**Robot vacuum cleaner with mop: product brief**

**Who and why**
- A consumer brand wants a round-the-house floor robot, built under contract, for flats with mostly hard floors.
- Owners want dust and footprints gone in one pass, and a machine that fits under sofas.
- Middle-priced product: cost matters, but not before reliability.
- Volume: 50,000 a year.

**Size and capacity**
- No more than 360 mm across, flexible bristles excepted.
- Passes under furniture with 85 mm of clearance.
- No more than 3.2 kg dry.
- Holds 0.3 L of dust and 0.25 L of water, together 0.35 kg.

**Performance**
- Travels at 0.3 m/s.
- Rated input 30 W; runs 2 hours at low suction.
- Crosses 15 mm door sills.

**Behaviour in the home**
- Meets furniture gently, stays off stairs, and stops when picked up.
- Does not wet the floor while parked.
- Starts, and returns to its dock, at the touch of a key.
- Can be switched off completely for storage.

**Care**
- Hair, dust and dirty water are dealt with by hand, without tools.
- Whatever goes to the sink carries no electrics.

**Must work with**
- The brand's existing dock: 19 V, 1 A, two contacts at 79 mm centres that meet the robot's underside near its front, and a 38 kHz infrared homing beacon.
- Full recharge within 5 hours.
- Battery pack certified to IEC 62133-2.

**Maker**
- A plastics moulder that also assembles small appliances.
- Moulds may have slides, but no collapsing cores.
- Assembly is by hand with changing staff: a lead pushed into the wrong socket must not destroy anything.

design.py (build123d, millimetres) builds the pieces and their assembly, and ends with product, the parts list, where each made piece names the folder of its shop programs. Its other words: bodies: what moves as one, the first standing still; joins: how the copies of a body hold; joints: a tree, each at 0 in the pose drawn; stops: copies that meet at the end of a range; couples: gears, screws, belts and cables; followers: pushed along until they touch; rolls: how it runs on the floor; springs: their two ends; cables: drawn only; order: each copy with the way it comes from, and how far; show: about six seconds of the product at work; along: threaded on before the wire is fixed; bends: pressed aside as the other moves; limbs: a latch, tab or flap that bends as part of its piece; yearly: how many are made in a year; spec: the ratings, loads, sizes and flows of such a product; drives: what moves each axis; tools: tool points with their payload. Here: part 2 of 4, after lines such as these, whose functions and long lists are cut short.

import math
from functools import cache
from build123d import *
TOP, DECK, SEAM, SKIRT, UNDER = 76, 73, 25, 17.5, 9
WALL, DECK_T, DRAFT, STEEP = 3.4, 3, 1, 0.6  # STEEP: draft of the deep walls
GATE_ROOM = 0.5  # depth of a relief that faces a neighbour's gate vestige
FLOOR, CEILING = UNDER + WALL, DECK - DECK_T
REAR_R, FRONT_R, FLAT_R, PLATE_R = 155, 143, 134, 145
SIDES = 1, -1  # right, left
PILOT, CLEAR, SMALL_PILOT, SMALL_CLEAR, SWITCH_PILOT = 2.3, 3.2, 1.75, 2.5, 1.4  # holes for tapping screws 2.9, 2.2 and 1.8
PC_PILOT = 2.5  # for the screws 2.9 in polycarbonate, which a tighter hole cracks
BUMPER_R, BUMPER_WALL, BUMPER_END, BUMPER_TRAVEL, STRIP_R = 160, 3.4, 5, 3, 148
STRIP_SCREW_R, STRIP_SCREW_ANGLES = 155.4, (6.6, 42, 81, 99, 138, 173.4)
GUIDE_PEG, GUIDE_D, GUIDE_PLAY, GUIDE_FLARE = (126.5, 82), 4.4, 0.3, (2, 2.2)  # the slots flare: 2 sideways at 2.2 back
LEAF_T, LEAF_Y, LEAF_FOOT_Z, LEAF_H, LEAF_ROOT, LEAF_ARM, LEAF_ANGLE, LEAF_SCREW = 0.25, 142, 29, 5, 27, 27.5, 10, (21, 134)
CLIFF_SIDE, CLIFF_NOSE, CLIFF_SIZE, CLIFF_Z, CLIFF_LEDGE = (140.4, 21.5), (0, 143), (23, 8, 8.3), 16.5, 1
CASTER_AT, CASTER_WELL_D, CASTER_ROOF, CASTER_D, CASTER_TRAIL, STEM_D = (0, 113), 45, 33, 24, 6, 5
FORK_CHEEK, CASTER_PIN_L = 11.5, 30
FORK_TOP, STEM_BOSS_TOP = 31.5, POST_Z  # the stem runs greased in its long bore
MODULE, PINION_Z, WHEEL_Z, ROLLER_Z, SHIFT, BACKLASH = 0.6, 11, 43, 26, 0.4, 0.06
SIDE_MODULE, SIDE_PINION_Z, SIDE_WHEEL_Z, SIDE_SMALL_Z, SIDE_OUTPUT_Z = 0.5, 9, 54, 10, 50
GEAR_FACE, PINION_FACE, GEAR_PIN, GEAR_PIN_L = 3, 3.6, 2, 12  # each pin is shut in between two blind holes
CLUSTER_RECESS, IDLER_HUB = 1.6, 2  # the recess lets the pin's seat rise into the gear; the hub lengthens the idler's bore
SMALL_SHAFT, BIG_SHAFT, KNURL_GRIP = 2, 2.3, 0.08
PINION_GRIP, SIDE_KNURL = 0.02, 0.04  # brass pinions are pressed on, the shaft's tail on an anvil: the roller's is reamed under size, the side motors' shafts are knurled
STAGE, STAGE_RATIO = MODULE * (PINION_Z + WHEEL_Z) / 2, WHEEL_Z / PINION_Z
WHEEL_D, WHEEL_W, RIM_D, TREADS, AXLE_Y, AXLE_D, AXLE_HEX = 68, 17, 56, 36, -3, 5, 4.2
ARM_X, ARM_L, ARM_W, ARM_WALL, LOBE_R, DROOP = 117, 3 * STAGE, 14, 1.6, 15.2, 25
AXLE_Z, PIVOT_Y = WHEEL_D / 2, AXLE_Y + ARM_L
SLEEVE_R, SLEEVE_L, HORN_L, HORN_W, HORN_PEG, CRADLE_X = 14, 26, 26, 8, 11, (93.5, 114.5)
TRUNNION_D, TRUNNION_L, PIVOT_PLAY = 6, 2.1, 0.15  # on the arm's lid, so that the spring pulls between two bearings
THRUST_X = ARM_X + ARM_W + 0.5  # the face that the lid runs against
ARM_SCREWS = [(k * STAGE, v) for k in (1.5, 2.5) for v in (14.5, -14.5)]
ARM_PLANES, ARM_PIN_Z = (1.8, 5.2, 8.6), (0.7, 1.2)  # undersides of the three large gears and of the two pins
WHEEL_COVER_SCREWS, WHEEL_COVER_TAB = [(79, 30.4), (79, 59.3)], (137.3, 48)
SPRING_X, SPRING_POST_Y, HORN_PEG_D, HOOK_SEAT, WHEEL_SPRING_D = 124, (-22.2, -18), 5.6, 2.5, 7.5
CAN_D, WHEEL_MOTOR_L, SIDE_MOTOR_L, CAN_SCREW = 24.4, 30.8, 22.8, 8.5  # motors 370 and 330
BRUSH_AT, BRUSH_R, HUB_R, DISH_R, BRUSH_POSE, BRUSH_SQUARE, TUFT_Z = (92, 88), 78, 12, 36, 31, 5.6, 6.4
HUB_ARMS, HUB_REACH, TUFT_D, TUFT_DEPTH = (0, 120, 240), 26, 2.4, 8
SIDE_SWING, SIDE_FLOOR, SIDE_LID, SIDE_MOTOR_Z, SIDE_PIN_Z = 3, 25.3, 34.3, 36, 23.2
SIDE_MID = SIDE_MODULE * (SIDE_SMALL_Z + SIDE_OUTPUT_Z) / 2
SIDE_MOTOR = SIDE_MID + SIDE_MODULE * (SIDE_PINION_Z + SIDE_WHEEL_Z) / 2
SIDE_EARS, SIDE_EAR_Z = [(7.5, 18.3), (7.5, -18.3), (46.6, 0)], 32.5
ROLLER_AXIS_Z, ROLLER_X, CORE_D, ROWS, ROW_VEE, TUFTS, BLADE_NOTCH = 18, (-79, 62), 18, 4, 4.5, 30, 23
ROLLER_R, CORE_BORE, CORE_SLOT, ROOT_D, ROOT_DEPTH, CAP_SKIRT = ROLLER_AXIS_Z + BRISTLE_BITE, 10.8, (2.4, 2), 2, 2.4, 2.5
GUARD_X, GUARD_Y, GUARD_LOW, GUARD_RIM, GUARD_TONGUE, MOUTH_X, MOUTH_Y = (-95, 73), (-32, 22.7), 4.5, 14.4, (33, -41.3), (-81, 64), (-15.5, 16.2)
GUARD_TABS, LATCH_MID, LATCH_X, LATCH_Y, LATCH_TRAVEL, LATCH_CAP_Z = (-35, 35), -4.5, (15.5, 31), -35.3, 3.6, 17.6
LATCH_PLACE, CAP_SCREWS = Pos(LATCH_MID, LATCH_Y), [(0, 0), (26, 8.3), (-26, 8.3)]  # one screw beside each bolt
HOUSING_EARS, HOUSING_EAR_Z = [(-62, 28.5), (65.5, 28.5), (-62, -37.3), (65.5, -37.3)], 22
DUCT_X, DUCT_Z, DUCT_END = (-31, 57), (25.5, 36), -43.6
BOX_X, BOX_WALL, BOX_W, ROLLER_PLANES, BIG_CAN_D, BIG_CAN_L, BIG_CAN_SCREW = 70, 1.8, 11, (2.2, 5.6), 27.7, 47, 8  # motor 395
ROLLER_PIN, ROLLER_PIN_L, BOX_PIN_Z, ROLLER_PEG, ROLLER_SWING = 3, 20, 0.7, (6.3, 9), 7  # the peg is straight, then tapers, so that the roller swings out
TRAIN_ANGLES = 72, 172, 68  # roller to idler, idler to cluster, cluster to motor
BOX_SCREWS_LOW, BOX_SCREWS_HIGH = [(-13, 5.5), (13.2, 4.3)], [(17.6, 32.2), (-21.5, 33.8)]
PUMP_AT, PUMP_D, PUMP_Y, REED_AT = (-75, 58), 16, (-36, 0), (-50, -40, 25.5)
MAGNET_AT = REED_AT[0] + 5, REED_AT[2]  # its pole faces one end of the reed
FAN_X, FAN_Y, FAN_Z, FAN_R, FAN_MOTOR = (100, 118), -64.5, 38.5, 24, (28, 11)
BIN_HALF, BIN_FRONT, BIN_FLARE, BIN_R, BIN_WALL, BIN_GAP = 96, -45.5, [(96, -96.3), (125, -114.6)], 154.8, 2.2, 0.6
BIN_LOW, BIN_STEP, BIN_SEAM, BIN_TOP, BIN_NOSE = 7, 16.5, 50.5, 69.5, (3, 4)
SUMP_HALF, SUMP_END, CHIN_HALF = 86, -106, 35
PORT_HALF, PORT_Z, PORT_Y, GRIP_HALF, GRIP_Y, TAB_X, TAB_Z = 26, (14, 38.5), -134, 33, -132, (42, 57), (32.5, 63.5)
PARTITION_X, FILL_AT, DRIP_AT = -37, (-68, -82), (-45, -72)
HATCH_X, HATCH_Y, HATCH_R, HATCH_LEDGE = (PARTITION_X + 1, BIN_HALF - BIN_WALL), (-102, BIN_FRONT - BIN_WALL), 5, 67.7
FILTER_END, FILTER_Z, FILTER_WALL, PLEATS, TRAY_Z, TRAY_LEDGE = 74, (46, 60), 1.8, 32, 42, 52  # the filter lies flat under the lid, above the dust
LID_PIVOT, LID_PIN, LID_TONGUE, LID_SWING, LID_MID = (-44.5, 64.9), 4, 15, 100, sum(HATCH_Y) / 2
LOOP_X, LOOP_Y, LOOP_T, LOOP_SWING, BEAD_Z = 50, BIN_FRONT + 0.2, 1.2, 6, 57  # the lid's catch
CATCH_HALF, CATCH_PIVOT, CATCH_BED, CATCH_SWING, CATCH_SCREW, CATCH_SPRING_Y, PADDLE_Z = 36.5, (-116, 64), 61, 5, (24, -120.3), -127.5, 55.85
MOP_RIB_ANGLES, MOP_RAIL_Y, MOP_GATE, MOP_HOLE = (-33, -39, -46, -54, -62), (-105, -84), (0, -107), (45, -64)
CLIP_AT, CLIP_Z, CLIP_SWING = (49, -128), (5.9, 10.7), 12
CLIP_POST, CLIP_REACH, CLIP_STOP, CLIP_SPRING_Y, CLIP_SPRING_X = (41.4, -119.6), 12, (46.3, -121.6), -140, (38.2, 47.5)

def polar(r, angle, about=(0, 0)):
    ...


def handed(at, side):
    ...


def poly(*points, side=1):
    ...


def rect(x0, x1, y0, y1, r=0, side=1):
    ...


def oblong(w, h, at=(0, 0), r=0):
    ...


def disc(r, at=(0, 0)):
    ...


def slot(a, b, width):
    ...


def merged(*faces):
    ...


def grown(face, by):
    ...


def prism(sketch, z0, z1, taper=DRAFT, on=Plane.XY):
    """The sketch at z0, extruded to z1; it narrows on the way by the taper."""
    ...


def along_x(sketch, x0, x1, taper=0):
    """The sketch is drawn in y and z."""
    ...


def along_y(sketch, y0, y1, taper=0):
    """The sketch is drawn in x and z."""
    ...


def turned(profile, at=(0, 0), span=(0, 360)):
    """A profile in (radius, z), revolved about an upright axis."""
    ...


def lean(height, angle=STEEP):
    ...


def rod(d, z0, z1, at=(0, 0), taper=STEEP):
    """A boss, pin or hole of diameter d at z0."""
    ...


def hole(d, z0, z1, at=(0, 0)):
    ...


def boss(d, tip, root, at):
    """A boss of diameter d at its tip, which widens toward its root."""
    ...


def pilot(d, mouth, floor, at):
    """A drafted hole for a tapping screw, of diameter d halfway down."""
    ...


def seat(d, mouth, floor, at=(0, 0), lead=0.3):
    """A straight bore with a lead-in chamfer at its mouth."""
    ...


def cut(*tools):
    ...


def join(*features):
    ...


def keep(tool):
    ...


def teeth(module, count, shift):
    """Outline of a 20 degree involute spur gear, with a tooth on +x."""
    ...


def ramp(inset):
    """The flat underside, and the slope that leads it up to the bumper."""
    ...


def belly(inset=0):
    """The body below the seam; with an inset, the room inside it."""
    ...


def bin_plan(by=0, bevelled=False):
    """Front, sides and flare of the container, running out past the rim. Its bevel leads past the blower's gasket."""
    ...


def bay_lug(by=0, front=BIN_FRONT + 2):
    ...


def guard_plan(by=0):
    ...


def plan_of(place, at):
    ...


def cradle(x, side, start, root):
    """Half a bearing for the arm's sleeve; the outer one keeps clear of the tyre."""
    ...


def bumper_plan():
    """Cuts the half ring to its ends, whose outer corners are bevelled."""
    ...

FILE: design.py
def make_bumper_strip():
    screws = [polar(STRIP_SCREW_R, a) for a in STRIP_SCREW_ANGLES]
    pegs = [handed(GUIDE_PEG, s) for s in SIDES]
    with BuildPart() as strip:
        join(turned([(STRIP_R, SKIRT), (BUMPER_R - 1, SKIRT), (BUMPER_R - 0.15, SKIRT + 0.8), (BUMPER_R, SEAM), (BUMPER_R - 2.3, SEAM), (BUMPER_R - 2.5, SKIRT + 2), (STRIP_R, SKIRT + 2)], span=(0, 180)))
        join(*[boss(7.4, SEAM, SKIRT + 1, at) for at in screws], *[prism(rect(STRIP_R + 0.2, BUMPER_R - 1, 0, BUMPER_END + 2, side=s), SEAM, SKIRT + 1, -DRAFT) for s in SIDES])
        join(*[prism(oblong(2, 9, at) - disc(STRIP_R + 0.2), SEAM - WALL - 0.2, SKIRT + 1, 0) for at in pegs], *[boss(GUIDE_D - 0.06, SEAM + 0.5, SKIRT + 1, at) for at in pegs])
        # two ribs take a knock straight to the chassis wall
        join(*[prism(rect(x - 1, x + 1, math.sqrt(FRONT_R ** 2 - (abs(x) - 1) ** 2) + BUMPER_TRAVEL, y), SEAM - 0.5, SKIRT, -STEEP) for x, y in screws[2:4]])
        keep(prism(bumper_plan(), SEAM, 0) + prism(rect(-150, 150, 20, 170), SEAM, TOP, 0))
        cut(prism(rect(-16, 16, 140, CLIFF_NOSE[1] + 9.3, 1.5), SKIRT - 1, SKIRT + 3, 0))
        cut(*[prism(poly((148.8, BUMPER_END + 2.4), (148.8, 39), (143.2, 48), (143.2, 54), (133, 63.6), (125, 50), side=s), SKIRT - 1, SKIRT + 3, 0) for s in SIDES])
        cut(*[t for at in screws for t in (boss(4.7, SEAM - 2.5, SKIRT - 1, at), hole(SMALL_CLEAR, SEAM - 3, SEAM + 1, at))])
    return strip.part


LEAF_FOOT, LEAF_BACK, LEAF_RISE, LEAF_BEND = (LEAF_SCREW[0] - 3, LEAF_SCREW[0] + 3), LEAF_SCREW[1] - 3, 2.5, 4 * LEAF_T


def make_bumper_spring():
    """Two feet and an upright strip with two arms that press on the bumper."""
    t, z, tip = LEAF_T, LEAF_FOOT_Z, polar(LEAF_ARM, LEAF_ANGLE, (LEAF_ROOT, LEAF_Y))
    knee = rect(100, LEAF_Y, z, 50, LEAF_BEND + t) - rect(100, LEAF_Y - t, z + t, 50, LEAF_BEND)
    right = [(LEAF_ROOT, LEAF_Y), tip, polar(t, LEAF_ANGLE - 90, tip), (LEAF_ROOT, LEAF_Y - t)]
    left = [handed(p, -1) for p in right]
    with BuildPart() as leaf:
        join(prism(poly(*right, *reversed(left)), z + LEAF_RISE, z + LEAF_RISE + LEAF_H, 0))
        join(*[along_x(knee & rect(LEAF_BACK, 150, z - 1, z + LEAF_RISE + 1), s * LEAF_FOOT[0], s * LEAF_FOOT[1]) for s in SIDES])
        cut(*[hole(SMALL_CLEAR, z - 1, z + 1, handed(LEAF_SCREW, s)) for s in SIDES])
    return leaf.part


# ---------------------------------------------------------------- caster, about its own axis

PIN_EDGE, PIN_THROAT, PIN_SEAT, PIN_END = 0.3, 2.7, ROLLER_PIN / 2 + 0.02, CASTER_PIN_L / 2 + 0.2
FINGER_T, FINGER_SLIT, FINGER_ROOT, THROAT_Z = 1.7, 0.8, 16, CASTER_D / 2 - 1.2
FINGER_FACE = PIN_SEAT - CASTER_TRAIL
FINGER_BACK = FINGER_FACE + FINGER_T


def finger_slit(side):
    """Frees the back and the outer edge of the finger that holds the pin."""
    (x0, x1, x2), (y0, y1, y2) = (FORK_CHEEK - 1, PIN_END - FINGER_SLIT, PIN_END), (FINGER_FACE - FINGER_SLIT, FINGER_BACK, FINGER_BACK + FINGER_SLIT)
    return prism(poly((x1, y0), (x2, y0), (x2, y2), (x0, y2), (x0, y1), (x1, y1), side=side), FINGER_ROOT, 0, -STEEP)


def finger_window(side):
    """Frees the finger's face, and lets the mould's core reach down to its barb."""
    return prism(rect(FORK_CHEEK - 1, PIN_END, FINGER_FACE - FINGER_SLIT, FINGER_FACE, side=side), CASTER_D / 2, FORK_TOP, -STEEP)


def make_caster_fork():
    r, axle = CASTER_WELL_D / 2 - 1.4, (-CASTER_TRAIL, CASTER_D / 2)
    well = (0, -CASTER_TRAIL)

    def dome(inset):
        with BuildSketch() as profile:
            with BuildLine():
                ThreePointArc((12, 7 + inset), (18.2 - inset * 0.7, 11 + inset * 0.7), (r - inset - 0.2, 19))
                Polyline((r - inset - 0.2, 19), (r - inset, FORK_TOP + inset), (0, FORK_TOP + inset), (0, 7 + inset), (12, 7 + inset))
            make_face()
        return turned(profile.face())

    with BuildPart() as fork:
        add(dome(0))
        cut(dome(1.8) - boss(CASTER_D + 6, CASTER_D + 2.6, 0, well))
        join(boss(STEM_D + 4, FORK_TOP, CASTER_D + 2, (0, 0)))
        join(*[prism(rect(14, 18, axle[0] - 3.2, axle[0] + 3.2, side=s), axle[1] + 3.4, 0, -STEEP) & dome(0) for s in SIDES])
        cut(boss(CASTER_D + 2.6, CASTER_D + 0.8, 0, well) & prism(oblong(2 * FORK_CHEEK, 40, well), CASTER_D + 1, 0, -STEEP), seat(STEM_D - 0.05, FORK_TOP, CASTER_D))
        # the pin clicks into two slots, past a finger in each, and pulls out with the roller for cleaning
        mouth = [(-2.2, 5), (-PIN_SEAT - 0.03, THROAT_Z), (-PIN_SEAT, axle[1]), (PIN_THROAT - PIN_SEAT, axle[1]), (PIN_THROAT - PIN_SEAT, THROAT_Z), (2.2, 5)]
        join(*[prism(rect(13, PIN_END + 1.4, axle[0], FINGER_BACK + FINGER_SLIT + 1.4, side=s), FINGER_ROOT + 1.6, 0, -STEEP) & dome(0) for s in SIDES])
        cut(along_x(merged(disc(PIN_SEAT, axle), poly(*[(axle[0] + y, z) for y, z in mouth])), -PIN_END, PIN_END))
        cut(*[tool for s in SIDES for tool in (finger_slit(s), finger_window(s))])
    return fork.part


def make_caster_roller():
    with BuildPart() as roller:
        Sphere(CASTER_D / 2)
        Box(CASTER_D + 1, CASTER_D + 1, 16, mode=Mode.INTERSECT)
        for s in SIDES:
            cut(turned([(3, s * 1.2), (8.1, s * 1.2), (8.2, s * 9), (3, s * 9)]))  # cored out
        join(*[rod(6.4, 0, s * (FORK_CHEEK - 0.2), taper=DRAFT) for s in SIDES])
        cut(*[rod(3.15, 0, s * 14, taper=-STEEP) for s in SIDES])
    return roller.part


def pin_profile(d, length):
    return [(0, 0), (d / 2 - PIN_EDGE, 0), (d / 2, PIN_EDGE), (d / 2, length - PIN_EDGE), (d / 2 - PIN_EDGE, length), (0, length)]


def make_caster_pin():
    with BuildPart() as pin:
        join(turned(pin_profile(ROLLER_PIN, CASTER_PIN_L)))
    return pin.part


STEM_PROFILE = [(0, 0), (2.1, 0), (2.5, 0.4), (2.5, 6), (4, 6), (4, 7.4), (2.5, 7.4), (2.5, 26.9), (2.1, 27.3), (0, 27.3)]
STEM_Z, STEM_GROOVE, STEM_GROOVE_D = FORK_TOP - 6, (24.7, 25.45), 4  # for a DIN 6799 clip 4


def make_caster_stem():
    with BuildPart() as stem:
        join(turned(STEM_PROFILE))
        cut(turned(rect(STEM_GROOVE_D / 2, 3, *STEM_GROOVE)))
    return stem.part

# ---------------------------------------------------------------- gears

def pinion(module, count, bore):
    with BuildPart() as gear:
        join(prism(teeth(module, count, SHIFT), 0, PINION_FACE, 0))
        cut(hole(bore, -1, 5))
    return gear.part


def make_wheel_pinion():
    return pinion(MODULE, PINION_Z, SMALL_SHAFT - KNURL_GRIP)


def make_roller_pinion():
    return pinion(MODULE, PINION_Z, BIG_SHAFT - PINION_GRIP)


def make_side_pinion():
    return pinion(SIDE_MODULE, SIDE_PINION_Z, SMALL_SHAFT)


def gear_wheel(module, count, face=GEAR_FACE):
    """Rim, web and hub."""
    with BuildPart() as gear:
        join(prism(teeth(module, count, -SHIFT), 0, face, 0))
        cut(*[turned(rect(5, module * (count / 2 - 4.4), z, z + 1.7)) for z in (-1, face - 0.7)])
    return gear.part


def cluster(module, large, small):
    with BuildPart() as gear:
        join(gear_wheel(module, large), prism(teeth(module, small, SHIFT), GEAR_FACE, GEAR_FACE + PINION_FACE, 0))
        cut(hole(GEAR_PIN + 0.1, -1, 8))
    return gear.part


def pin_seat(foot, at):
    return hole(GEAR_PIN - 0.04, foot, foot + GEAR_PIN_L, at)


def pin_cap(foot, at):
    return hole(GEAR_PIN + 0.04, foot, foot + GEAR_PIN_L + 0.1, at)


def make_cluster_gear():
    with BuildPart() as gear:
        add(cluster(MODULE, WHEEL_Z, PINION_Z))
        cut(hole(5.4, -1, CLUSTER_RECESS))
    return gear.part


def make_side_cluster_gear():
    return cluster(SIDE_MODULE, SIDE_WHEEL_Z, SIDE_SMALL_Z)


def make_axle_gear():
    with BuildPart() as gear:
        add(gear_wheel(MODULE, WHEEL_Z, PINION_FACE))
        cut(seat(AXLE_D - 0.08, 0, 5))
    return gear.part


def make_idler_gear():
    with BuildPart() as gear:
        join(gear_wheel(MODULE, WHEEL_Z), hole(4.8, -IDLER_HUB, 0))
        cut(hole(GEAR_PIN + 0.1, -3, 5))
    return gear.part


# ---------------------------------------------------------------- wheel modules

@cache
def arm_plan(inset=0):
    lobes = [disc(LOBE_R - inset, (k * STAGE, 0)) for k in (1, 2, 3)]
    plan = merged(*lobes, rect(inset - 6.2, STAGE, inset - 13.6, 13.6 - inset, 7 - inset))
    return plan - [disc(2.3, at) for at in ARM_SCREWS] if inset else merged(plan, *[disc(2.5, at) for at in ARM_SCREWS])


def arm_place(side):
    return Plane((side * ARM_X, PIVOT_Y, AXLE_Z), x_dir=(0, -1, 0), z_dir=(side, 0, 0)).location


def hook_seat(side):
    """The flat on the horn's peg that the spring's hook bears on, under a lip."""
    return prism(rect(-7, -HOOK_SEAT, -side * HORN_L - 1.7, -side * HORN_L + 1.7), HORN_PEG - 1.6, -1, -STEEP)


def gear_arm(side):
    """The gear case. Its sleeve holds the motor and, with the lid's trunnion, is the pivot; the spring pulls its horn."""
    rim, horn = ARM_W - ARM_WALL, (0, -side * HORN_L)
    with BuildPart() as arm:
        join(prism(arm_plan(), 0, rim, 0.7), hole(2 * SLEEVE_R, 0, ARM_WALL), rod(2 * SLEEVE_R, 0, -SLEEVE_L, taper=0.65))
        join(prism(slot((0, 0), horn, HORN_W), 0, 3, 0), rod(HORN_PEG_D, 2, HORN_PEG, horn), rod(13, 0, -7, (ARM_L, 0)))
        join(*[prism(rect(s * (HORN_W / 2 - 1.8), s * HORN_W / 2, -side * 12, -side * (HORN_L - 5)), 0, 9, STEEP) for s in SIDES])  # ribs up the horn
        join(prism(rect(-4.2, -2, horn[1] - 1.3, horn[1] + 1.3), HORN_PEG - 1.6, HORN_PEG, 0))
        cut(prism(arm_plan(1.5), ARM_WALL, rim + 1, -0.7), rod(CAN_D + 0.2, 0, -SLEEVE_L - 1, taper=-STEEP))
        cut(hole(11, ARM_PLANES[0] - 0.1 - GATE_ROOM, ARM_WALL + 1, (STAGE, 0)))  # room for the first gear's gate
        join(*[rod(4.8, 1, ARM_PLANES[k - 1] + CLUSTER_RECESS - 0.1, (k * STAGE, 0)) for k in (1, 2)], hole(12, 1, 3, (ARM_L, 0)))
        cut(hole(6.5, -1, 3), *[hole(3.3, -1, 3, (0, s * CAN_SCREW)) for s in SIDES], *[pin_seat(z, (k * STAGE, 0)) for k, z in enumerate(ARM_PIN_Z, 1)])
        cut(seat(8.9, -7, 1, (ARM_L, 0)), hole(AXLE_D + 0.6, 0, 4, (ARM_L, 0)))
        cut(*[pilot(SMALL_PILOT, rim + 1, 2, at) for at in ARM_SCREWS], hook_seat(side), pilot(PILOT, HORN_PEG + 1, -1, horn))
    return arm.part


def make_right_gear_arm():
    return gear_arm(1)


def make_left_gear_arm():
    return gear_arm(-1)


def make_arm_lid():
    rim = ARM_W - ARM_WALL
    with BuildPart() as lid:
        join(prism(arm_plan(), rim, ARM_W, 0), rod(TRUNNION_D, ARM_W, ARM_W + TRUNNION_L))
        cut(rod(TRUNNION_D - 2 * ARM_WALL, rim, rim + TRUNNION_L))
        join(rod(4.8, rim + 1, ARM_PLANES[0] + GEAR_FACE + PINION_FACE + 0.15, (STAGE, 0)), hole(4.8, rim + 1, ARM_PLANES[1] + GEAR_FACE + PINION_FACE + 0.15, (2 * STAGE, 0)))
        cut(*[pin_cap(z, (k * STAGE, 0)) for k, z in enumerate(ARM_PIN_Z, 1)], seat(AXLE_D + 0.2, rim, ARM_W + 1, (ARM_L, 0)))
        cut(*[hole(SMALL_CLEAR, rim - 1, ARM_W + 1, at) for at in ARM_SCREWS])
    return lid.part


def hexagon(across):
    with BuildSketch() as sketch:
        RegularPolygon(across / 2, 6, major_radius=False)
    return sketch.face()


AXLE_TIP, AXLE_HEX_Z, AXLE_GROOVE, WHEEL_FACE = -17.8, (-15.6, -7.2), (-16.35, -15.7), -1 - WHEEL_W
AXLE_COLLAR_D, AXLE_COLLAR = 7.5, (3.1, 4.5)
AXLE_TIP_D, AXLE_GROOVE_D, CLIP_RECESS = 4, 3.2, 17  # for a DIN 6799 clip 3.2, with room to lay it beside the axle


def make_wheel_axle():
    with BuildPart() as axle:
        join(hole(AXLE_D, AXLE_HEX_Z[1], ARM_W), prism(hexagon(AXLE_HEX), *AXLE_HEX_Z, 0), hole(AXLE_TIP_D, AXLE_TIP, AXLE_HEX_Z[0]))
        chamfer(axle.edges().group_by(Axis.Z)[-1] + axle.edges().group_by(Axis.Z)[0], 0.3)
        join(hole(AXLE_COLLAR_D, *AXLE_COLLAR))
        cut(turned(rect(AXLE_GROOVE_D / 2, 3, *AXLE_GROOVE)))
    return axle.part


def wheel_rim():
    """The rim with the ribs that key the tyre to it."""
    keys = [prism(oblong(1.8, 2.4, (RIM_D / 2, 0)), WHEEL_FACE, -1, STEEP).moved(Rot(0, 0, a)) for a in range(0, 360, 30)]
    return rod(RIM_D, WHEEL_FACE, -1).fuse(*keys)


def make_wheel():
    web = WHEEL_FACE + 3
    with BuildPart() as wheel:
        add(wheel_rim())
        cut(rod(RIM_D - 6, web, 0, taper=-STEEP))
        join(rod(9.4, web - 1, AXLE_HEX_Z[1]), rod(CLIP_RECESS + 4, web - 1, web + 1.4))
        join(*[prism(rect(4, RIM_D / 2 - 1, -0.8, 0.8), web - 1, AXLE_HEX_Z[1] - 1).moved(Rot(0, 0, a)) for a in range(0, 360, 60)])
        cut(prism(hexagon(AXLE_HEX - 0.04), WHEEL_FACE - 1, 0, 0), hole(CLIP_RECESS, WHEEL_FACE - 1, AXLE_HEX_Z[0]))
    return wheel.part


def make_tyre():
    r = WHEEL_D / 2
    with BuildPart() as tyre:
        join(turned([(0, WHEEL_FACE), (r - 0.9, WHEEL_FACE), (r - 0.15, WHEEL_FACE + 0.8), (r, (WHEEL_FACE - 1) / 2), (r - 0.15, -1.8), (r - 0.9, -1), (0, -1)]))
        cut(wheel_rim())
        with Locations(Rot(0, 0, 180 / TREADS)):
            with PolarLocations(r, TREADS):
                Box(2.6, 1.8, 3 * WHEEL_W, mode=Mode.SUBTRACT)
    return tyre.part


def wheel_cover_block(side):
    return prism(poly((74.1, 26.3), (96.9, 26.3), (96.9, 35.7), (133.4, 35.7), (133.4, 51.8), (131, 54.8), (118.8, 63.3), (74.1, 63.3), side=side), SKIRT, 0, STEEP)


def wheel_cover(side):
    """Closes the hood from below and carries the lower halves of the pivot's bearings."""
    screws, tab = [handed(at, side) for at in WHEEL_COVER_SCREWS], handed(WHEEL_COVER_TAB, side)
    within = belly(1) + hole(400, 20, TOP)
    lobe = polar(STAGE, 180 + DROOP, (PIVOT_Y, AXLE_Z))
    with BuildPart() as cover:
        join(wheel_cover_block(side) & belly())
        cut(ramp(WALL))
        join(*[cradle(x, side, AXLE_Z - 0.15, UNDER) & within for x in CRADLE_X])
        join(prism(rect(THRUST_X, 133.1, 43, 49.5, side=side), AXLE_Z - TRUNNION_D / 2 - PIVOT_PLAY, 15.5, -STEEP))  # shuts the trunnion's fork
        join(*[hole(7, FLOOR - 1, 14, at) for at in screws], prism(slot(tab, (side * 133, tab[1]), 6), SKIRT - 2, SKIRT, 0))
        cut(along_x(disc(LOBE_R + 0.4, lobe), side * (ARM_X - 0.3), side * (ARM_X + ARM_W + 0.25)))
        cut(*[t for at in screws for t in (hole(4.8, 0, 12, at), hole(SMALL_CLEAR, 11, 15, at))], hole(4.8, 0, SKIRT - 2, tab), hole(SMALL_CLEAR, 0, 20, tab))
    return cover.part


def make_right_wheel_cover():
    return wheel_cover(1)


def make_left_wheel_cover():
    return wheel_cover(-1)


def coil(outer, wire, length):
    with BuildPart() as spring:
        with BuildSketch():
            Circle(outer / 2)
            Circle(outer / 2 - wire, mode=Mode.SUBTRACT)
        extrude(amount=length)
    return spring.part


# outer diameter, wire, fitted length
WHEEL_SPRING = WHEEL_SPRING_D, 0.9, PIVOT_Y + HOOK_SEAT - SPRING_POST_Y[0]  # its hooks bear on the far faces of post and peg
LATCH_SPRING = 4, 0.45, LATCH_X[0] + LATCH_TRAVEL - 4
CATCH_SPRING = 4.5, 0.5, 6.3
CLIP_SPRING = 3.4, 0.4, CLIP_SPRING_X[1] - CLIP_SPRING_X[0]


def make_wheel_spring():
    return coil(*WHEEL_SPRING)


def make_latch_spring():
    return coil(*LATCH_SPRING)


def make_catch_spring():
    return coil(*CATCH_SPRING)


def make_clip_spring():
    return coil(*CLIP_SPRING)


# ---------------------------------------------------------------- side brush drives, about the brush's axis

@cache
def side_plan(inset=0):
    return merged(disc(15 - inset), disc(16 - inset, (SIDE_MID, 0)), disc(13 - inset, (SIDE_MOTOR, 0)))


def side_flange():
    return merged(side_plan(), *[slot(at, (min(at[0], SIDE_MOTOR), 0), 5.6) for at in SIDE_EARS])


def make_side_gear_case():
    floor = SIDE_FLOOR + 1.6
    with BuildPart() as case:
        join(prism(side_plan(), SIDE_LID, SIDE_FLOOR), prism(side_flange(), SIDE_EAR_Z, SIDE_LID, 0), boss(11.8, 15, floor, (0, 0)))
        cut(prism(side_plan(1.5), SIDE_LID + 1, floor))
        join(hole(4.4, SIDE_PIN_Z - 1, floor + 0.1, (SIDE_MID, 0)))
        cut(rod(8.25, floor, 14), pin_seat(SIDE_PIN_Z, (SIDE_MID, 0)), *[hole(SMALL_CLEAR, 30, 36, at) for at in SIDE_EARS])
    return case.part


def make_side_gear_lid():
    with BuildPart() as lid:
        join(prism(side_flange(), SIDE_LID, SIDE_MOTOR_Z, 0))
        join(hole(4.8, SIDE_LID - 0.45, SIDE_LID + 1, (SIDE_MID, 0)), prism(oblong(2, 6, (-3.6, 0)), SIDE_LID + 1, SIDE_FLOOR + 5))
        cut(hole(6.1, 30, 40, (SIDE_MOTOR, 0)), *[hole(2.3, 30, 40, (SIDE_MOTOR, s * CAN_SCREW)) for s in SIDES])
        cut(pin_cap(SIDE_PIN_Z, (SIDE_MID, 0)), *[hole(SMALL_CLEAR, 30, 40, at) for at in SIDE_EARS])
    return lid.part


SIDE_GEAR_Z, HUB_Z, HUB_BARB, BARB_H = SIDE_FLOOR + 1.75, (3.5, 12.6), (10.4, 11.8), 0.45


def make_side_output_gear():
    square = BRUSH_SQUARE
    with BuildPart() as gear:
        join(gear_wheel(SIDE_MODULE, SIDE_OUTPUT_Z).moved(Pos(0, 0, SIDE_GEAR_Z)), rod(8.05, SIDE_GEAR_Z, HUB_Z[1] + 0.2))
        join(prism(oblong(square, square, r=0.8), HUB_Z[1] + 1, HUB_Z[0] + 0.3, STEEP))
        chamfer(gear.edges().group_by(Axis.Z)[0], 0.6)
        cut(prism(oblong(9, 9) - oblong(square - 1.2, square - 1.2), HUB_BARB[0] - 0.1, HUB_BARB[1] + 0.4, 0))
        cut(rod(4.6, SIDE_GEAR_Z + 4, HUB_Z[1] + 2), rod(2.2, HUB_Z[1] + 3, HUB_Z[0] + 2))
    return gear.part


def tuft_root(angle, d=TUFT_D):
    return along_x(disc(d / 2, (0, TUFT_Z)), HUB_REACH - TUFT_DEPTH, HUB_REACH + 1).moved(Rot(0, 0, angle))


def side_brush_blank():
    (low, top), half = HUB_Z, BRUSH_SQUARE / 2 + 0.05
    dome = lambda t: turned([(0, low + t), (8.4 - t / 2, low + t), (10.9 - t * 0.8, low + 1.1 + t * 0.7), (HUB_R - t, TUFT_Z + t / 3), (HUB_R - 0.15 - t * 0.85, top - 2 + t), (0, top - 2 + t)])
    barb = [(half - BARB_H, HUB_BARB[1] - 0.6), (half - BARB_H, HUB_BARB[0] - 0.15 + BARB_H), (half, HUB_BARB[0] - 0.15)]  # its 45 degree back lets go at a pull of about 30 N
    finger = poly((half, low + 1), (half + 1.1, low + 1), (half + 1, top), (half + 0.1, top), *barb)
    with BuildPart() as hub:
        add(dome(0))
        join(*[along_x(rect(-2.6, 2.6, TUFT_Z - 2.1, TUFT_Z + 2.1, 1), 9, HUB_REACH).moved(Rot(0, 0, a)) for a in HUB_ARMS])
        cut(dome(1.7))
        cut(prism(oblong(2 * half, 2 * half), 0, top, 0))
        for a in range(0, 360, 90):
            join(along_y(finger, -1.5, 1.5).moved(Rot(0, 0, a)))
            cut(prism(oblong(1.8, 4.8, (half + 2.6, 0), 0.6), 0, top, 0).moved(Rot(0, 0, a)))
    return hub.part


def make_side_brush_hub():
    with BuildPart() as hub:
        add(side_brush_blank())
        cut(*[tuft_root(a) for a in HUB_ARMS])
    return hub.part


def make_bristle_tuft():
    """Fans out, and is heat-set to droop 4 mm further than the floor lets it; drawn as it lies on the floor."""
    strands, spread, neck = 6, 5.4, 40
    edge = [(25.5, -1.15), (neck, -1.9)]
    for k in range(strands):
        y, pitch, back = spread * (2 * k / strands - 1), 2 * spread / strands, 0.8 * (k % 3)
        edge += [(BRUSH_R - back, y + 0.2), (BRUSH_R - back, y + pitch - 0.2)] + ([(52 + 3 * (k % 2), (y + pitch) * 0.55)] if k < strands - 1 else [])
    with BuildSketch() as droop:
        with BuildLine():
            Spline((25, TUFT_Z + 1.2), (50, 3.4), (BRUSH_R + 1, 1.9))
            Spline((25, TUFT_Z - 1.2), (50, 1.1), (BRUSH_R + 1, -0.1))
            Line((25, TUFT_Z + 1.2), (25, TUFT_Z - 1.2))
            Line((BRUSH_R + 1, 1.9), (BRUSH_R + 1, -0.1))
        make_face()
    with BuildPart() as tuft:
        join(prism(poly(*edge, (neck, 1.9), (25.5, 1.15)) & rect(26.1, 90, -9, 9), -5, 10, 0) & along_y(droop.face(), -9, 9))
        join(tuft_root(0, TUFT_D + 0.14))
    return tuft.part


# ---------------------------------------------------------------- roller head

IDLER_AT = polar(MODULE * (ROLLER_Z + WHEEL_Z) / 2, TRAIN_ANGLES[0])
CLUSTER_AT = polar(STAGE, TRAIN_ANGLES[1], IDLER_AT)
MOTOR_AT = polar(STAGE, TRAIN_ANGLES[2], CLUSTER_AT)
MOTOR_SCREWS = [polar(BIG_CAN_SCREW, TRAIN_ANGLES[2] + a, MOTOR_AT) for a in (90, -90)]
BOX_PLACE = Plane.YZ.offset(BOX_X).location * Pos(0, ROLLER_AXIS_Z)
BLOCK_X, BLOCK_HALF = (-92.6, -84.6), 6.5


@cache
def box_plan(inset=0):
    lobes = merged(disc(10.7 - inset), disc(LOBE_R - inset, IDLER_AT), disc(LOBE_R - inset, CLUSTER_AT), disc(13 - inset, MOTOR_AT))
    screws = BOX_SCREWS_LOW + BOX_SCREWS_HIGH
    return lobes - [disc(2.3, at) for at in screws] if inset else merged(lobes, *[disc(2.6, at) for at in screws])


def make_roller_gear_case():
    rim = BOX_W - BOX_WALL
    with BuildPart() as case:
        join(prism(box_plan(), 0, rim, 0.7), rod(14, 0, -4))
        cut(prism(box_plan(1.5), BOX_WALL, rim + 1, -0.7))
        join(rod(4.8, 1, ROLLER_PLANES[0] + CLUSTER_RECESS - 0.1, CLUSTER_AT), rod(4.8, 1, ROLLER_PLANES[1] - IDLER_HUB - 0.1, IDLER_AT), rod(13.4, 1, ROLLER_PLANES[1] - 0.15))
        cut(boss(10.2, -5, 7, (0, 0)), hole(10.1, -1, 3, MOTOR_AT), *[hole(2.8, -1, 3, at) for at in MOTOR_SCREWS], *[pin_seat(BOX_PIN_Z, at) for at in (CLUSTER_AT, IDLER_AT)])
        cut(*[pilot(SMALL_PILOT, rim + 1, -1, at) for at in BOX_SCREWS_LOW], *[pilot(SMALL_CLEAR, rim + 1, -1, at) for at in BOX_SCREWS_HIGH])
    return case.part


def make_roller_gear_lid():
    rim = BOX_W - BOX_WALL
    with BuildPart() as lid:
        join(prism(box_plan(), rim, BOX_W, 0), *[hole(d, rim - h, rim + 1, at) for d, h, at in ((4.8, 0.5, IDLER_AT), (4.8, 0.3, CLUSTER_AT), (8, 0.4, (0, 0)))])
        join(*[rod(4.8, BOX_W, BOX_PIN_Z + GEAR_PIN_L + 1.1, at) for at in (CLUSTER_AT, IDLER_AT)])
        cut(seat(4.2, rim - 0.4, 12), *[pin_cap(BOX_PIN_Z, at) for at in (CLUSTER_AT, IDLER_AT)], *[hole(SMALL_CLEAR, 8, 12, at) for at in BOX_SCREWS_LOW + BOX_SCREWS_HIGH])
    return lid.part


def make_roller_gear():
    z = ROLLER_PLANES[1]
    with BuildPart() as gear:
        join(prism(teeth(MODULE, ROLLER_Z, SHIFT), z, z + GEAR_FACE, 0), boss(10, -4, z + 1, (0, 0)), hole(4, z + 1, BOX_W))
        cut(prism(oblong(5.85, 5.85, r=0.3), z + 0.5, -5, -STEEP), seat(6.4, -4, -3.5))
    return gear.part


def duct(end=-7):
    return along_y(rect(*DUCT_X, *DUCT_Z, 2), DUCT_END - 1, end, STEEP)


def make_roller_housing():
    """The hood over the roller, with the duct to the container."""
    z, r, split, low = ROLLER_AXIS_Z, ROLLER_R + 0.5, HOUSING_EAR_Z, GUARD_RIM + 0.2
    (x0, x1), (d0, d1) = (GUARD_X[0] + 0.4, BOX_X), DUCT_X
    with BuildSketch() as arch:
        with BuildLine():
            ThreePointArc((r + 2.7, split), (0, z + r + 2.8), (-r - 2.7, split))
            Polyline((-r - 2.7, split), (-r - 2.5, low), (r + 2.5, low), (r + 2.7, split))
        make_face()
    vault = merged(disc(r, (0, z)), poly((r, z), (-r, z), (-r - 0.4, -3), (r + 0.4, -3)))
    both_ways = lambda plan: prism(plan, split, TOP, STEEP) + prism(plan, split, 0, STEEP)
    notch = lambda half: merged(disc(half, (0, z)), poly((half, z), (-half, z), (-half - 0.3, 0), (half + 0.3, 0)))
    with BuildPart() as housing:
        join(along_x(arch.face(), x0 - 1, x1 + 1) & both_ways(rect(x0, x1, -40, 40)))
        cut(prism(rect(x0 - 2, BLOCK_X[1] + 0.2, -30, 30), z + BLOCK_HALF + 2.2, TOP, -STEEP))
        join(prism(rect(d0 - 2.2, d1 + 2.2, DUCT_END, -10), split, DUCT_Z[1] + 2.1), prism(rect(d0 - 4, d1 + 4, DUCT_END, DUCT_END + 2.4), split, DUCT_Z[1] + 4, STEEP))
        join(*[prism(slot(at, (at[0], math.copysign(17, at[1])), 8), split, split + 2, 0) for at in HOUSING_EARS], prism(rect(-60, d0 - 1, DUCT_END + 1, -17), split, split + 2, 0))
        join(*[prism(rect(x1 - 7, x1, y - 2.2, y + 2.2), split, z + v + 2.6, STEEP) for y, v in BOX_SCREWS_HIGH])
        join(*[prism(oblong(PUMP_D - 1, t, (PUMP_AT[0], y)), split + 2, PUMP_AT[1] - 3, STEEP) for y, t in ((PUMP_Y[1], 3.6), (-18, 2.6))])  # the pump's saddles; its tail butts against the front one
        cut(along_x(vault, x0, x1) & prism(rect(BLOCK_X[1] + 2.4, x1 - 2.4, -40, 40), 0, TOP, STEEP))
        cut(*[prism(rect(x0 + 1.8, BLOCK_X[1] + 0.2, s * (BLOCK_HALF + 2.4), s * r), low - 1, z + 5) for s in SIDES])
        cut(prism(rect(BLOCK_X[0] - 0.1, BLOCK_X[1] + 0.1, -BLOCK_HALF - 0.1, BLOCK_HALF + 0.1), z + BLOCK_HALF, 0, -STEEP))
        relief = BLOCK_HALF + GATE_ROOM  # room for the block's gate, whichever way it is turned
        cut(prism(rect(BLOCK_X[1] - 1.8, BLOCK_X[1] + 0.1, -relief, relief), z + relief, 0, -STEEP))
        cut(along_x(notch(3), BLOCK_X[1] - 1, BLOCK_X[1] + 5), along_x(notch(7.1), x1 - 5, x1 + 1), duct())
        cut(along_y(disc(PUMP_D / 2, PUMP_AT), *PUMP_Y))
        cut(*[hole(CLEAR, split - 1, split + 3, at) for at in HOUSING_EARS], *[along_x(disc(SMALL_PILOT / 2, (y, z + v)), x1 - 8, x1 + 1) for y, v in BOX_SCREWS_HIGH])
    return housing.part


# The roller's own z runs along its axis, from its middle.
ROLLER_HALF, ROLLER_MID = (ROLLER_X[1] - ROLLER_X[0]) / 2, sum(ROLLER_X) / 2
ROLLER_PLACE = Plane.YZ.offset(ROLLER_MID).location * Pos(0, ROLLER_AXIS_Z)


def roller_cap():
    """A flange that keeps hair from the bearing, a plug for the core, and a skirt over the blades' feet."""
    with BuildPart() as cap:
        join(hole(22, 0, 2.2), rod(CORE_BORE - 0.06, 0, -7))
        chamfer(cap.edges().group_by(Axis.Z)[0], 0.5)
        join(turned(rect(CORE_D / 2 + 0.05, 11, -CAP_SKIRT, 0)))
    return cap.part


def make_roller_drive_cap():
    (neck, tip), square = ROLLER_PEG, oblong(5.75, 5.75, r=0.6)
    with BuildPart() as cap:
        join(roller_cap(), prism(square, neck, 2, -STEEP), prism(square, neck, tip, ROLLER_SWING + 2))
        cut(rod(3.2, -8, neck))
        cut(turned(rect(CORE_BORE / 2 + 0.2, CORE_D / 2 - 0.6, -1, GATE_ROOM)))  # room for the core's gate
    return cap.part


ROLLER_PIN_Z, BUSH_L, BLOCK_WEB = -7.4, 4, 1.2  # the pin's place in the idle cap
PIN_GROOVE_Z = ROLLER_X[0] - BLOCK_X[1] - ROLLER_PIN_Z + BUSH_L + BLOCK_WEB + 0.2
PIN_GROOVE, PIN_GROOVE_D = (PIN_GROOVE_Z, PIN_GROOVE_Z + 0.65), 2.4  # for a DIN 6799 clip 2.3, which keeps the bearing block on; 0.1 over, as it is rolled


def make_roller_pin():
    with BuildPart() as pin:  # knurled where the cap is moulded round it
        join(turned(pin_profile(ROLLER_PIN, ROLLER_PIN_L)))
        cut(turned(rect(PIN_GROOVE_D / 2, 3, *PIN_GROOVE)))
    return pin.part


def make_roller_idle_cap():
    with BuildPart() as cap:  # its nose keeps the bush in the block and the peg in its gear
        join(roller_cap(), rod(5.5, 2, ROLLER_X[0] - BLOCK_X[1] - 0.2))
        cut(hole(ROLLER_PIN, -8, 8))
    return cap.part


def vee(thickness, end=ROLLER_HALF):
    """The shallow V that blades and bristle rows follow, seen from outside; the sketch is in y and z."""
    with BuildSketch() as sketch:
        with BuildLine():
            for t in (thickness / 2, -thickness / 2):
                ThreePointArc((t - ROW_VEE, -ROLLER_HALF), (t + ROW_VEE, 0), (t - ROW_VEE, ROLLER_HALF))
            for z in (-ROLLER_HALF, ROLLER_HALF):
                Line((thickness / 2 - ROW_VEE, z), (-thickness / 2 - ROW_VEE, z))
        make_face()
        Rectangle(CORE_D, 2 * end, mode=Mode.INTERSECT)
    return sketch.face()


ROW_END = ROLLER_HALF - CAP_SKIRT - 0.3
BRISTLE_ANGLES, BLADE_ANGLES = [[(k + lead) * 360 / ROWS for k in range(ROWS)] for lead in (0.5, 0)]


def blade_slot(play=0):
    width, depth = CORE_SLOT
    return along_x(vee(width + play), 0, ROLLER_R) - hole(CORE_D - 2 * depth, -90, 90)


def tuft_mouths():
    """Where the holes of the row along +x enter the core."""
    heights = [(2 * k + 1 - TUFTS) * ROW_END / TUFTS for k in range(TUFTS)]
    offsets = [ROW_VEE * (1 - 2 * (z / ROLLER_HALF) ** 2) for z in heights]
    return [(math.sqrt(CORE_D ** 2 / 4 - y * y), y, z) for y, z in zip(offsets, heights)]


def tuft_roots(d):
    return [along_x(disc(d / 2, (y, z)), x - ROOT_DEPTH, x + 1.5) for x, y, z in tuft_mouths()]


def roller_core_blank():
    with BuildPart() as core:  # the blades' feet lie in its slots
        join(hole(CORE_D, -ROLLER_HALF, ROLLER_HALF))
        cut(*[rod(CORE_BORE, s * ROLLER_HALF, 0) for s in SIDES])
        cut(*[blade_slot(0.04).moved(Rot(0, 0, a)) for a in BLADE_ANGLES])
    return core.part


def make_roller_core():
    with BuildPart() as core:
        add(roller_core_blank())
        cut(*[root.moved(Rot(0, 0, a)) for root in tuft_roots(ROOT_D) for a in BRISTLE_ANGLES])
    return core.part


def make_roller_blade():
    with BuildPart() as blade:
        join(blade_slot() & hole(CORE_D, -90, 90), along_x(vee(1.2, ROW_END), 0, ROLLER_R), along_x(vee(CORE_SLOT[0], ROW_END), 0, ROLLER_R) & hole(CORE_D + 2.4, -90, 90))
        keep(turned(rect(CORE_D / 2 - CORE_SLOT[1], ROLLER_AXIS_Z, -90, 90), span=(-80, 80)))
        cut(*[along_x(oblong(CORE_D, 2.6, (0, s * BLADE_NOTCH)), ROLLER_R - 5, ROLLER_R) for s in SIDES])
    return blade.part


def make_bristle_row():
    """Each tuft is stapled into its hole; the row is drawn as one piece."""
    gaps = [poly((11, z), (ROLLER_R + 1, z - 0.7), (ROLLER_R + 1, z + 0.7)) for z in ((2 * k - TUFTS) * ROW_END / TUFTS for k in range(1, TUFTS))]
    with BuildPart() as row:
        join(along_x(vee(2.4, ROW_END), 0, ROLLER_R + 1))
        keep(turned(rect(CORE_D / 2 + 0.2, ROLLER_R, -90, 90), span=(-80, 80)))
        cut(*[along_y(gap, -10, 10) for gap in gaps])
        join(*tuft_roots(ROOT_D + 0.14))
    return row.part


def make_bearing_block():
    length = BLOCK_X[1] - BLOCK_X[0]
    with BuildPart() as block:
        join(prism(oblong(2 * BLOCK_HALF, 2 * BLOCK_HALF, r=1), 0, length, STEEP))
        cut(seat(5.9, 0, BUSH_L), hole(3.6, 0, length + 1), prism(oblong(20, 7.4), BUSH_L + BLOCK_WEB, length + 1, -STEEP))
    return block.part


def guard_section(lift=0):
    return poly((GUARD_TONGUE[1] - 2, UNDER + lift), (GUARD_Y[0] + 1, UNDER + lift), (-22, GUARD_LOW + lift), (7, GUARD_LOW + lift), (MOUTH_Y[1], UNDER - 1.5 + lift), (GUARD_Y[1] + 2, UNDER - 1.5 + lift), (GUARD_Y[1] + 2, 30), (GUARD_TONGUE[1] - 2, 30))


def make_roller_guard():
    with BuildPart() as guard:
        join(prism(guard_plan(), FLOOR + 0.2, 0) + prism(guard_plan(), FLOOR + 0.2, GUARD_RIM))
        keep(along_x(guard_section(), -100, 100))
        cut(prism(guard_plan(-2), GUARD_RIM + 1, 0) & along_x(guard_section(2.2), -100, 100))
        join(prism(rect(1 - GUARD_TONGUE[0], GUARD_TONGUE[0] - 1, GUARD_TONGUE[1] + 1 - LATCH_Y, 6), UNDER + 1, FLOOR, 0).moved(LATCH_PLACE))
        cut(prism(rect(*MOUTH_X, *MOUTH_Y), 0, FLOOR, -DRAFT), along_x(merged(disc(11.2, (0, ROLLER_AXIS_Z)), rect(-18, 18, 11, 20)), BOX_X - 4.5, 80))
        cut(along_x(disc(ROLLER_R + 0.4, (0, ROLLER_AXIS_Z)) & rect(0, 30, 0, 11), *MOUTH_X))  # room for the bristles
        cut(*[prism(rect(x0, x1, -20, -14), 0, GUARD_LOW + 0.7, 0) for x0, x1 in ((MOUTH_X[0] - 9, MOUTH_X[0] - 3), (MOUTH_X[1] + 2, MOUTH_X[1] + 7))])
        # walls that meet the housing's rear and right ones, so that air is drawn through the mouth only
        walls = merged(rect(GUARD_X[0] + 1, BOX_X - 0.5, -22, -20.2), rect(BOX_X - 2.3, BOX_X - 0.5, -22, GUARD_Y[1] - 1))
        join((prism(walls, GUARD_RIM, 0, -STEEP) & along_x(guard_section(1), -100, 100)) - along_x(disc(7.2, (0, ROLLER_AXIS_Z)), BOX_X - 5, BOX_X))
        # tabs, the bearing block's saddle, and the latches' guides
        join(*[prism(rect(x - 6, x + 6, GUARD_Y[1] - 1.5, GUARD_Y[1] + 3), FLOOR + 0.2, GUARD_RIM, 0) for x in GUARD_TABS])
        join(prism(oblong(2, 12, (sum(BLOCK_X) / 2, 0)), GUARD_LOW + 1, ROLLER_AXIS_Z - BLOCK_HALF - 0.1))
        join(*[boss(5.6, LATCH_CAP_Z, 0, plan_of(LATCH_PLACE, at)) & along_x(guard_section(1), -100, 100) for at in CAP_SCREWS[1:]])
        with Locations(LATCH_PLACE):
            join(*[prism(oblong(2 * LATCH_X[1], 1.6, (0, s * 4.9)), FLOOR - 1, LATCH_CAP_Z) for s in SIDES], prism(oblong(8.2, 9), FLOOR - 1, LATCH_CAP_Z))
            cut(*[prism(rect(*LATCH_X, -3.5, 3.5, side=s), 0, FLOOR + 1, 0) for s in SIDES])
            cut(*[prism(rect(LATCH_X[1] - 1, GUARD_TONGUE[0] + 4, -4.1, 4.1, side=s), FLOOR, 20, 0) for s in SIDES], *[hole(SMALL_PILOT, UNDER + 1.2, 20, at) for at in CAP_SCREWS])
    return guard.part


SCRAPER_SECTION = [(-20, GUARD_LOW), (MOUTH_Y[0] - 0.2, GUARD_LOW), (-12.2, 0.5), (-12.8, 0), (-16.8, GUARD_LOW - 1.3), (-20, GUARD_LOW - 1.3)]
SCRAPER_RIBS = 36

def make_scraper():
    with BuildPart() as scraper:
        join(along_x(poly(*SCRAPER_SECTION), *MOUTH_X))
        with Locations((sum(MOUTH_X) / 2, -18.6, GUARD_LOW - 1.3)):
            with GridLocations((MOUTH_X[1] - MOUTH_X[0]) / SCRAPER_RIBS, 0, SCRAPER_RIBS, 1):
                Box(3, 1.2, 1, mode=Mode.SUBTRACT)
    return scraper.part


def make_guard_latch():
    """Drawn shut, on the right; its bolt lies on the chassis floor, and its 45 degree ramp lets the guard be pushed home."""
    x0, x1, low = LATCH_X[0] + LATCH_TRAVEL, LATCH_X[1], FLOOR + 0.1
    with BuildPart() as latch:
        join(prism(rect(x0, x1 + 1, -3.9, 3.9), low, LATCH_CAP_Z - 0.2), prism(rect(x0, x1, -3.3, 3.3), UNDER + 1.2, low, 0))
        join(along_y(poly((x1, low), (x1 + 5.4, low), (x1 + 5.4, low + 0.7), (x1 + 1.7, low + 4.4), (x1, low + 4.4)), -3.4, 3.4))
        join(prism(oblong(2.2, 6, (x0 + 3, 0), 0.6), UNDER - 0.8, UNDER + 1.3, 0))
        cut(prism(rect(x0 + 1.6, x1 - 0.6, -2.3, 2.3), LATCH_CAP_Z, low + 0.8))
    return latch.part


def make_latch_cap():
    with BuildPart() as cap:
        join(prism(merged(oblong(2 * LATCH_X[1], 11, r=1.5), *[rect(x - 5, x + 5, 0, y + 3, 1.5) for x, y in CAP_SCREWS[1:]]), 0, 1.8, 0))
        cut(*[hole(SMALL_CLEAR, -1, 3, at) for at in CAP_SCREWS])
    return cap.part


# ---------------------------------------------------------------- container

@cache
def bin_outline(inset=0):
    return (bin_plan(-inset, bevelled=True) & disc(BIN_R - inset)).face()


def bin_rooms():
    """The tank on the left and the dust chamber on the right."""
    return [(bin_outline(BIN_WALL) & rect(PARTITION_X + s, s * 130, -170, 0)).face() for s in SIDES]


def bin_steps(inset=0):
    """What is taken from the container's underside, beside the sump and the chin, and for the chassis's lug."""
    plans = [poly((SUMP_HALF, -30), (140, -30), (140, -170), (CHIN_HALF, -170), (CHIN_HALF, SUMP_END), (SUMP_HALF, SUMP_END), side=s) for s in SIDES]
    return [prism(grown(plan, inset) if inset else plan, BIN_STEP + inset, 0, -DRAFT) for plan in plans] + [prism(bay_lug(0.6 + inset, -30), FLOOR + 0.2 + inset, 0, -DRAFT)]


def filter_walls():
    """They shut off the shaft that leads the cleaned air down to the outlet."""
    (_, x1), (y0, y1), t = HATCH_X, HATCH_Y, FILTER_WALL
    return merged(rect(FILTER_END, FILTER_END + t, y0 - t, y1 + 1), rect(FILTER_END, x1 + t, y0 - t, y0), rect(x1, x1 + t, y0 - t, BIN_FLARE[0][1] - 0.5))


def bin_face(z):
    """Where the container's front wall stands at a height."""
    return BIN_FRONT - lean(z - BIN_SEAM)


def bin_port():
    p0, p1 = PORT_Z
    relief = port_sleeve(0, PORT_Y + GATE_ROOM) & along_y(disc(2, (0, p0)), PORT_Y - 1, PORT_Y + 1)  # room for the liner's gate
    return port_sleeve(0) + relief + along_y(rect(-18, 18, p0 + 4, p1 - 7, 1), PORT_Y - 1, PORT_Y + 4)


def bin_inlet():
    return along_y(rect(*DUCT_X, *DUCT_Z, 2), BIN_FRONT + 1, BIN_FRONT - 4)


def bin_outlet():
    return along_x(disc(9.5, (FAN_Y, FAN_Z)), BIN_HALF - 4, BIN_HALF + 1)


def magnet_seat():
    return along_y(disc(3.05, MAGNET_AT), BIN_FRONT + 1, bin_face(MAGNET_AT[1]) - 1.05)


def air_inlet():
    return along_y(disc(2.5, PUMP_AT), BIN_FRONT + 1, BIN_FRONT - 4)


def clip_post(side):
    """The face that the hook bears on is square to the line from the clip's pivot, so a pull cannot swing the hook off."""
    x, y = CLIP_POST
    return poly(*[polar(CLIP_REACH, a, CLIP_AT) for a in (119, 128)], (x - 1.8, y - 0.4), (x - 1.8, y - 1.8), (x + 1.8, y - 1.8), side=side)


def make_container_body():
    p0, p1 = PORT_Z
    tunnel = prism(rect(-PORT_HALF - 2.4, PORT_HALF + 2.4, -170, PORT_Y + BIN_WALL), p1 + BIN_WALL, 0, -STEEP)
    shaft = prism(filter_walls(), BIN_SEAM, 0, -STEEP)
    with BuildPart() as body:
        join(prism(bin_outline(), BIN_SEAM, BIN_LOW, STEEP))
        cut(*bin_steps())
        cut(*[prism(room, BIN_SEAM, BIN_LOW + BIN_WALL, STEEP).cut(*bin_steps(BIN_WALL)).cut(tunnel).cut(shaft) for room in bin_rooms()])
        cut(bin_port())
        cut(prism(rect(-PORT_HALF + 1, PORT_HALF - 1, -170, PORT_Y - 0.5) & disc(BIN_R - 2.6), BIN_LOW - 1, p0 - BIN_WALL))
        # rails and posts for the mop plate; inlet, outlet, drip hole and magnet seat
        for s in SIDES:
            join(prism(rect(SUMP_HALF - 1, 92.5, MOP_RAIL_Y[0], MOP_RAIL_Y[1] + 4, side=s), BIN_LOW, BIN_LOW + 2, 0), prism(clip_post(s), BIN_LOW, BIN_STEP + 1, -STEEP))
        cut(bin_inlet(), bin_outlet(), hole(5, BIN_LOW - 1, BIN_LOW + 3, DRIP_AT), magnet_seat())
    return body.part


def port_sleeve(inset, end=PORT_Y):
    return along_y(rect(inset - PORT_HALF, PORT_HALF - inset, PORT_Z[0] + inset, PORT_Z[1] - inset, 1), -BIN_R - 1, end, DRAFT)


def make_port_liner():
    """The black sleeve in the rear port."""
    with BuildPart() as liner:
        add(port_sleeve(0.04))
        keep(hole(2 * BIN_R - 3, 0, TOP))
        cut(port_sleeve(1.3, PORT_Y + 1))
    return liner.part


def hatch(by=0, end=HATCH_X[1]):
    return rect(HATCH_X[0] - by, end + by, HATCH_Y[0] - by, HATCH_Y[1] + by, HATCH_R + by)


def filter_well(by=0):
    return hatch(by, FILTER_END)


def filler(by=0, tab=14):
    """The fill plug's head and the tab that it is pulled by, about its axis."""
    return merged(disc(9 + by), slot((0, 0), (0, 4 - tab), 8 + 2 * by))


def bin_tab(side):
    ring = turned([(BIN_R + 0.22, TAB_Z[0] - 1), (BIN_R + 1.4, TAB_Z[0] - 1), (BIN_R + 1.1, TAB_Z[1] + 1), (BIN_R - 1, TAB_Z[1] + 1), (BIN_R - 1, BIN_SEAM + 0.5), (BIN_R, BIN_SEAM + 0.5)], span=(240, 300))
    outline = rect(*TAB_X, *TAB_Z, 2.5, side)
    panel = along_y(rect(TAB_X[0] + 2.5, TAB_X[1] - 2.5, TAB_Z[0] + 3, TAB_Z[1] - 2.5, 0.8, side), -135, -160) - hole(2 * BIN_R + 2.1, 0, TOP)
    return (ring & along_y(outline, -135, -160)) - panel


def trough(pivot, d):
    """The open bearing of a trunnion, which a screw's head shuts."""
    (u, z), r = pivot, d / 2 + 0.1
    return merged(disc(r, pivot), poly((u - r, z), (u + r, z), (u + r + 0.1, z + 3), (u - r - 0.1, z + 3)))


LID_SCREWS, LID_SCREW_Z = [(LID_PIVOT[0] - 4.3, LID_MID + s * (LID_TONGUE + 5)) for s in SIDES], LID_PIVOT[1] + LID_PIN / 2 + 0.2


def hinge_pocket(by=0):
    """The open lid leans on the pocket's left edge."""
    (x, z), half = LID_PIVOT, LID_TONGUE + 5
    edge = x - (BIN_TOP - z) * math.tan(math.radians(LID_SWING / 2))
    return merged(rect(edge - by, HATCH_X[0] - 2.3 + by, LID_MID - half - 4.7 - by, LID_MID + half + 4.7 + by), *[oblong(9.4 + 2 * by, 9.4 + 2 * by, at) for at in LID_SCREWS])


def lid_bead():
    y = bin_face(BEAD_Z)
    return along_x(poly((y - 1, BEAD_Z), (y + 1, BEAD_Z), (y + 1, BEAD_Z + 0.5), (y - 1, BEAD_Z + 4)), LOOP_X - 5.5, LOOP_X + 5.5)


def make_container_top():
    roof, (py, pz), (lx, lz), low = BIN_TOP - 2, CATCH_PIVOT, LID_PIVOT, BIN_SEAM - 1
    screws = [handed(CATCH_SCREW, s) for s in SIDES]
    bed = lambda by: rect(-CATCH_HALF - by, CATCH_HALF + by, -170, py + 6.5 + by)
    grip = lambda by: rect(-GRIP_HALF - by, GRIP_HALF + by, -170, GRIP_Y + by)
    pads = [prism(bed(2.6), CATCH_BED - 2, TOP, -STEEP), prism(grip(2.1), low, TOP, -STEEP), prism(rect(PARTITION_X - 0.5, HATCH_X[1] + FILTER_WALL, HATCH_Y[0] - FILTER_WALL, -40), low, TOP, -STEEP)]
    pads += [prism(rect(HATCH_X[0] - 6, 110, HATCH_Y[0] - 6, -40), HATCH_LEDGE - 1.8, TOP, 0), prism(filler(2.5, 20), roof - 2, TOP, -STEEP).moved(Pos(*FILL_AT)), *[boss(5.6, CATCH_BED - 5.5, TOP, at) for at in screws]]
    pads += [prism(hinge_pocket(2.6), lz - 4.6, TOP, -STEEP), *[boss(5.6, LID_SCREW_Z - 9.9, TOP, at) for at in LID_SCREWS]]
    well = lambda plan, floor: prism(plan, BIN_SEAM, TOP, -STEEP) & hole(400, floor, TOP)
    with BuildPart() as top:
        join(prism(bin_outline(), BIN_SEAM, BIN_TOP, STEEP))
        rooms = [prism(room, BIN_SEAM, BIN_TOP - BIN_WALL, STEEP) for room in bin_rooms()]
        for pad in pads:
            rooms = [room - pad for room in rooms]
        cut(*rooms)
        cut(prism(bed(0.4), CATCH_BED, TOP, -DRAFT), prism(grip(0), BIN_SEAM + 2, TOP, -DRAFT))
        join(*[bin_tab(s) for s in SIDES])
        # the filter's well with its ledge, the air shaft, the lid's rebate and the bead for its catch
        cut(well(hatch(), FILTER_Z[1]), well(filter_well(), TRAY_LEDGE), prism(filter_well(-1.5), low, TRAY_LEDGE + 1, 0), well(hatch() & rect(FILTER_END + FILTER_WALL, 100, -120, 0), low))
        cut(prism(rect(HATCH_X[0] - 3.4, 97, HATCH_Y[0] - 2.3, -40, HATCH_R), HATCH_LEDGE, TOP, 0))
        join(lid_bead())
        # filler, air inlet, and the bearings of latch and lid
        cut(prism(filler(0.5, 20), roof, TOP, 0).moved(Pos(*FILL_AT)), hole(12, roof - 3, TOP, FILL_AT), air_inlet(), prism(hinge_pocket(), BIN_TOP, lz - 2.6, STEEP))
        join(*[prism(rect(x - 2.7, x + 2.7, y - 2.7, py + 3.2), pz + 1.7, CATCH_BED - 1, -DRAFT) for x, y in screws], hole(3, CATCH_BED - 1, CATCH_BED + 2.5, (0, CATCH_SPRING_Y)))
        join(*[prism(rect(x - 2.7, lx + 4, y - 4.5, y + 4.5) & rect(-60, 0, LID_MID - 22.7, LID_MID + 22.7), LID_SCREW_Z, lz - 3, -DRAFT) for x, y in LID_SCREWS])
        cut(along_x(trough(CATCH_PIVOT, 3), -30, 30), along_y(trough(LID_PIVOT, LID_PIN), LID_MID - 23.5, LID_MID + 23.5))
        cut(*[hole(PC_PILOT, CATCH_BED - 4.2, TOP, at) for at in screws], *[hole(PC_PILOT, LID_SCREW_Z - 8.6, TOP, at) for at in LID_SCREWS])
    return top.part


def loop_window():
    return along_y(rect(LOOP_X - 6, LOOP_X + 6, BEAD_Z - 0.05, HATCH_LEDGE - 1), LOOP_Y - 0.5, LOOP_Y + 8)
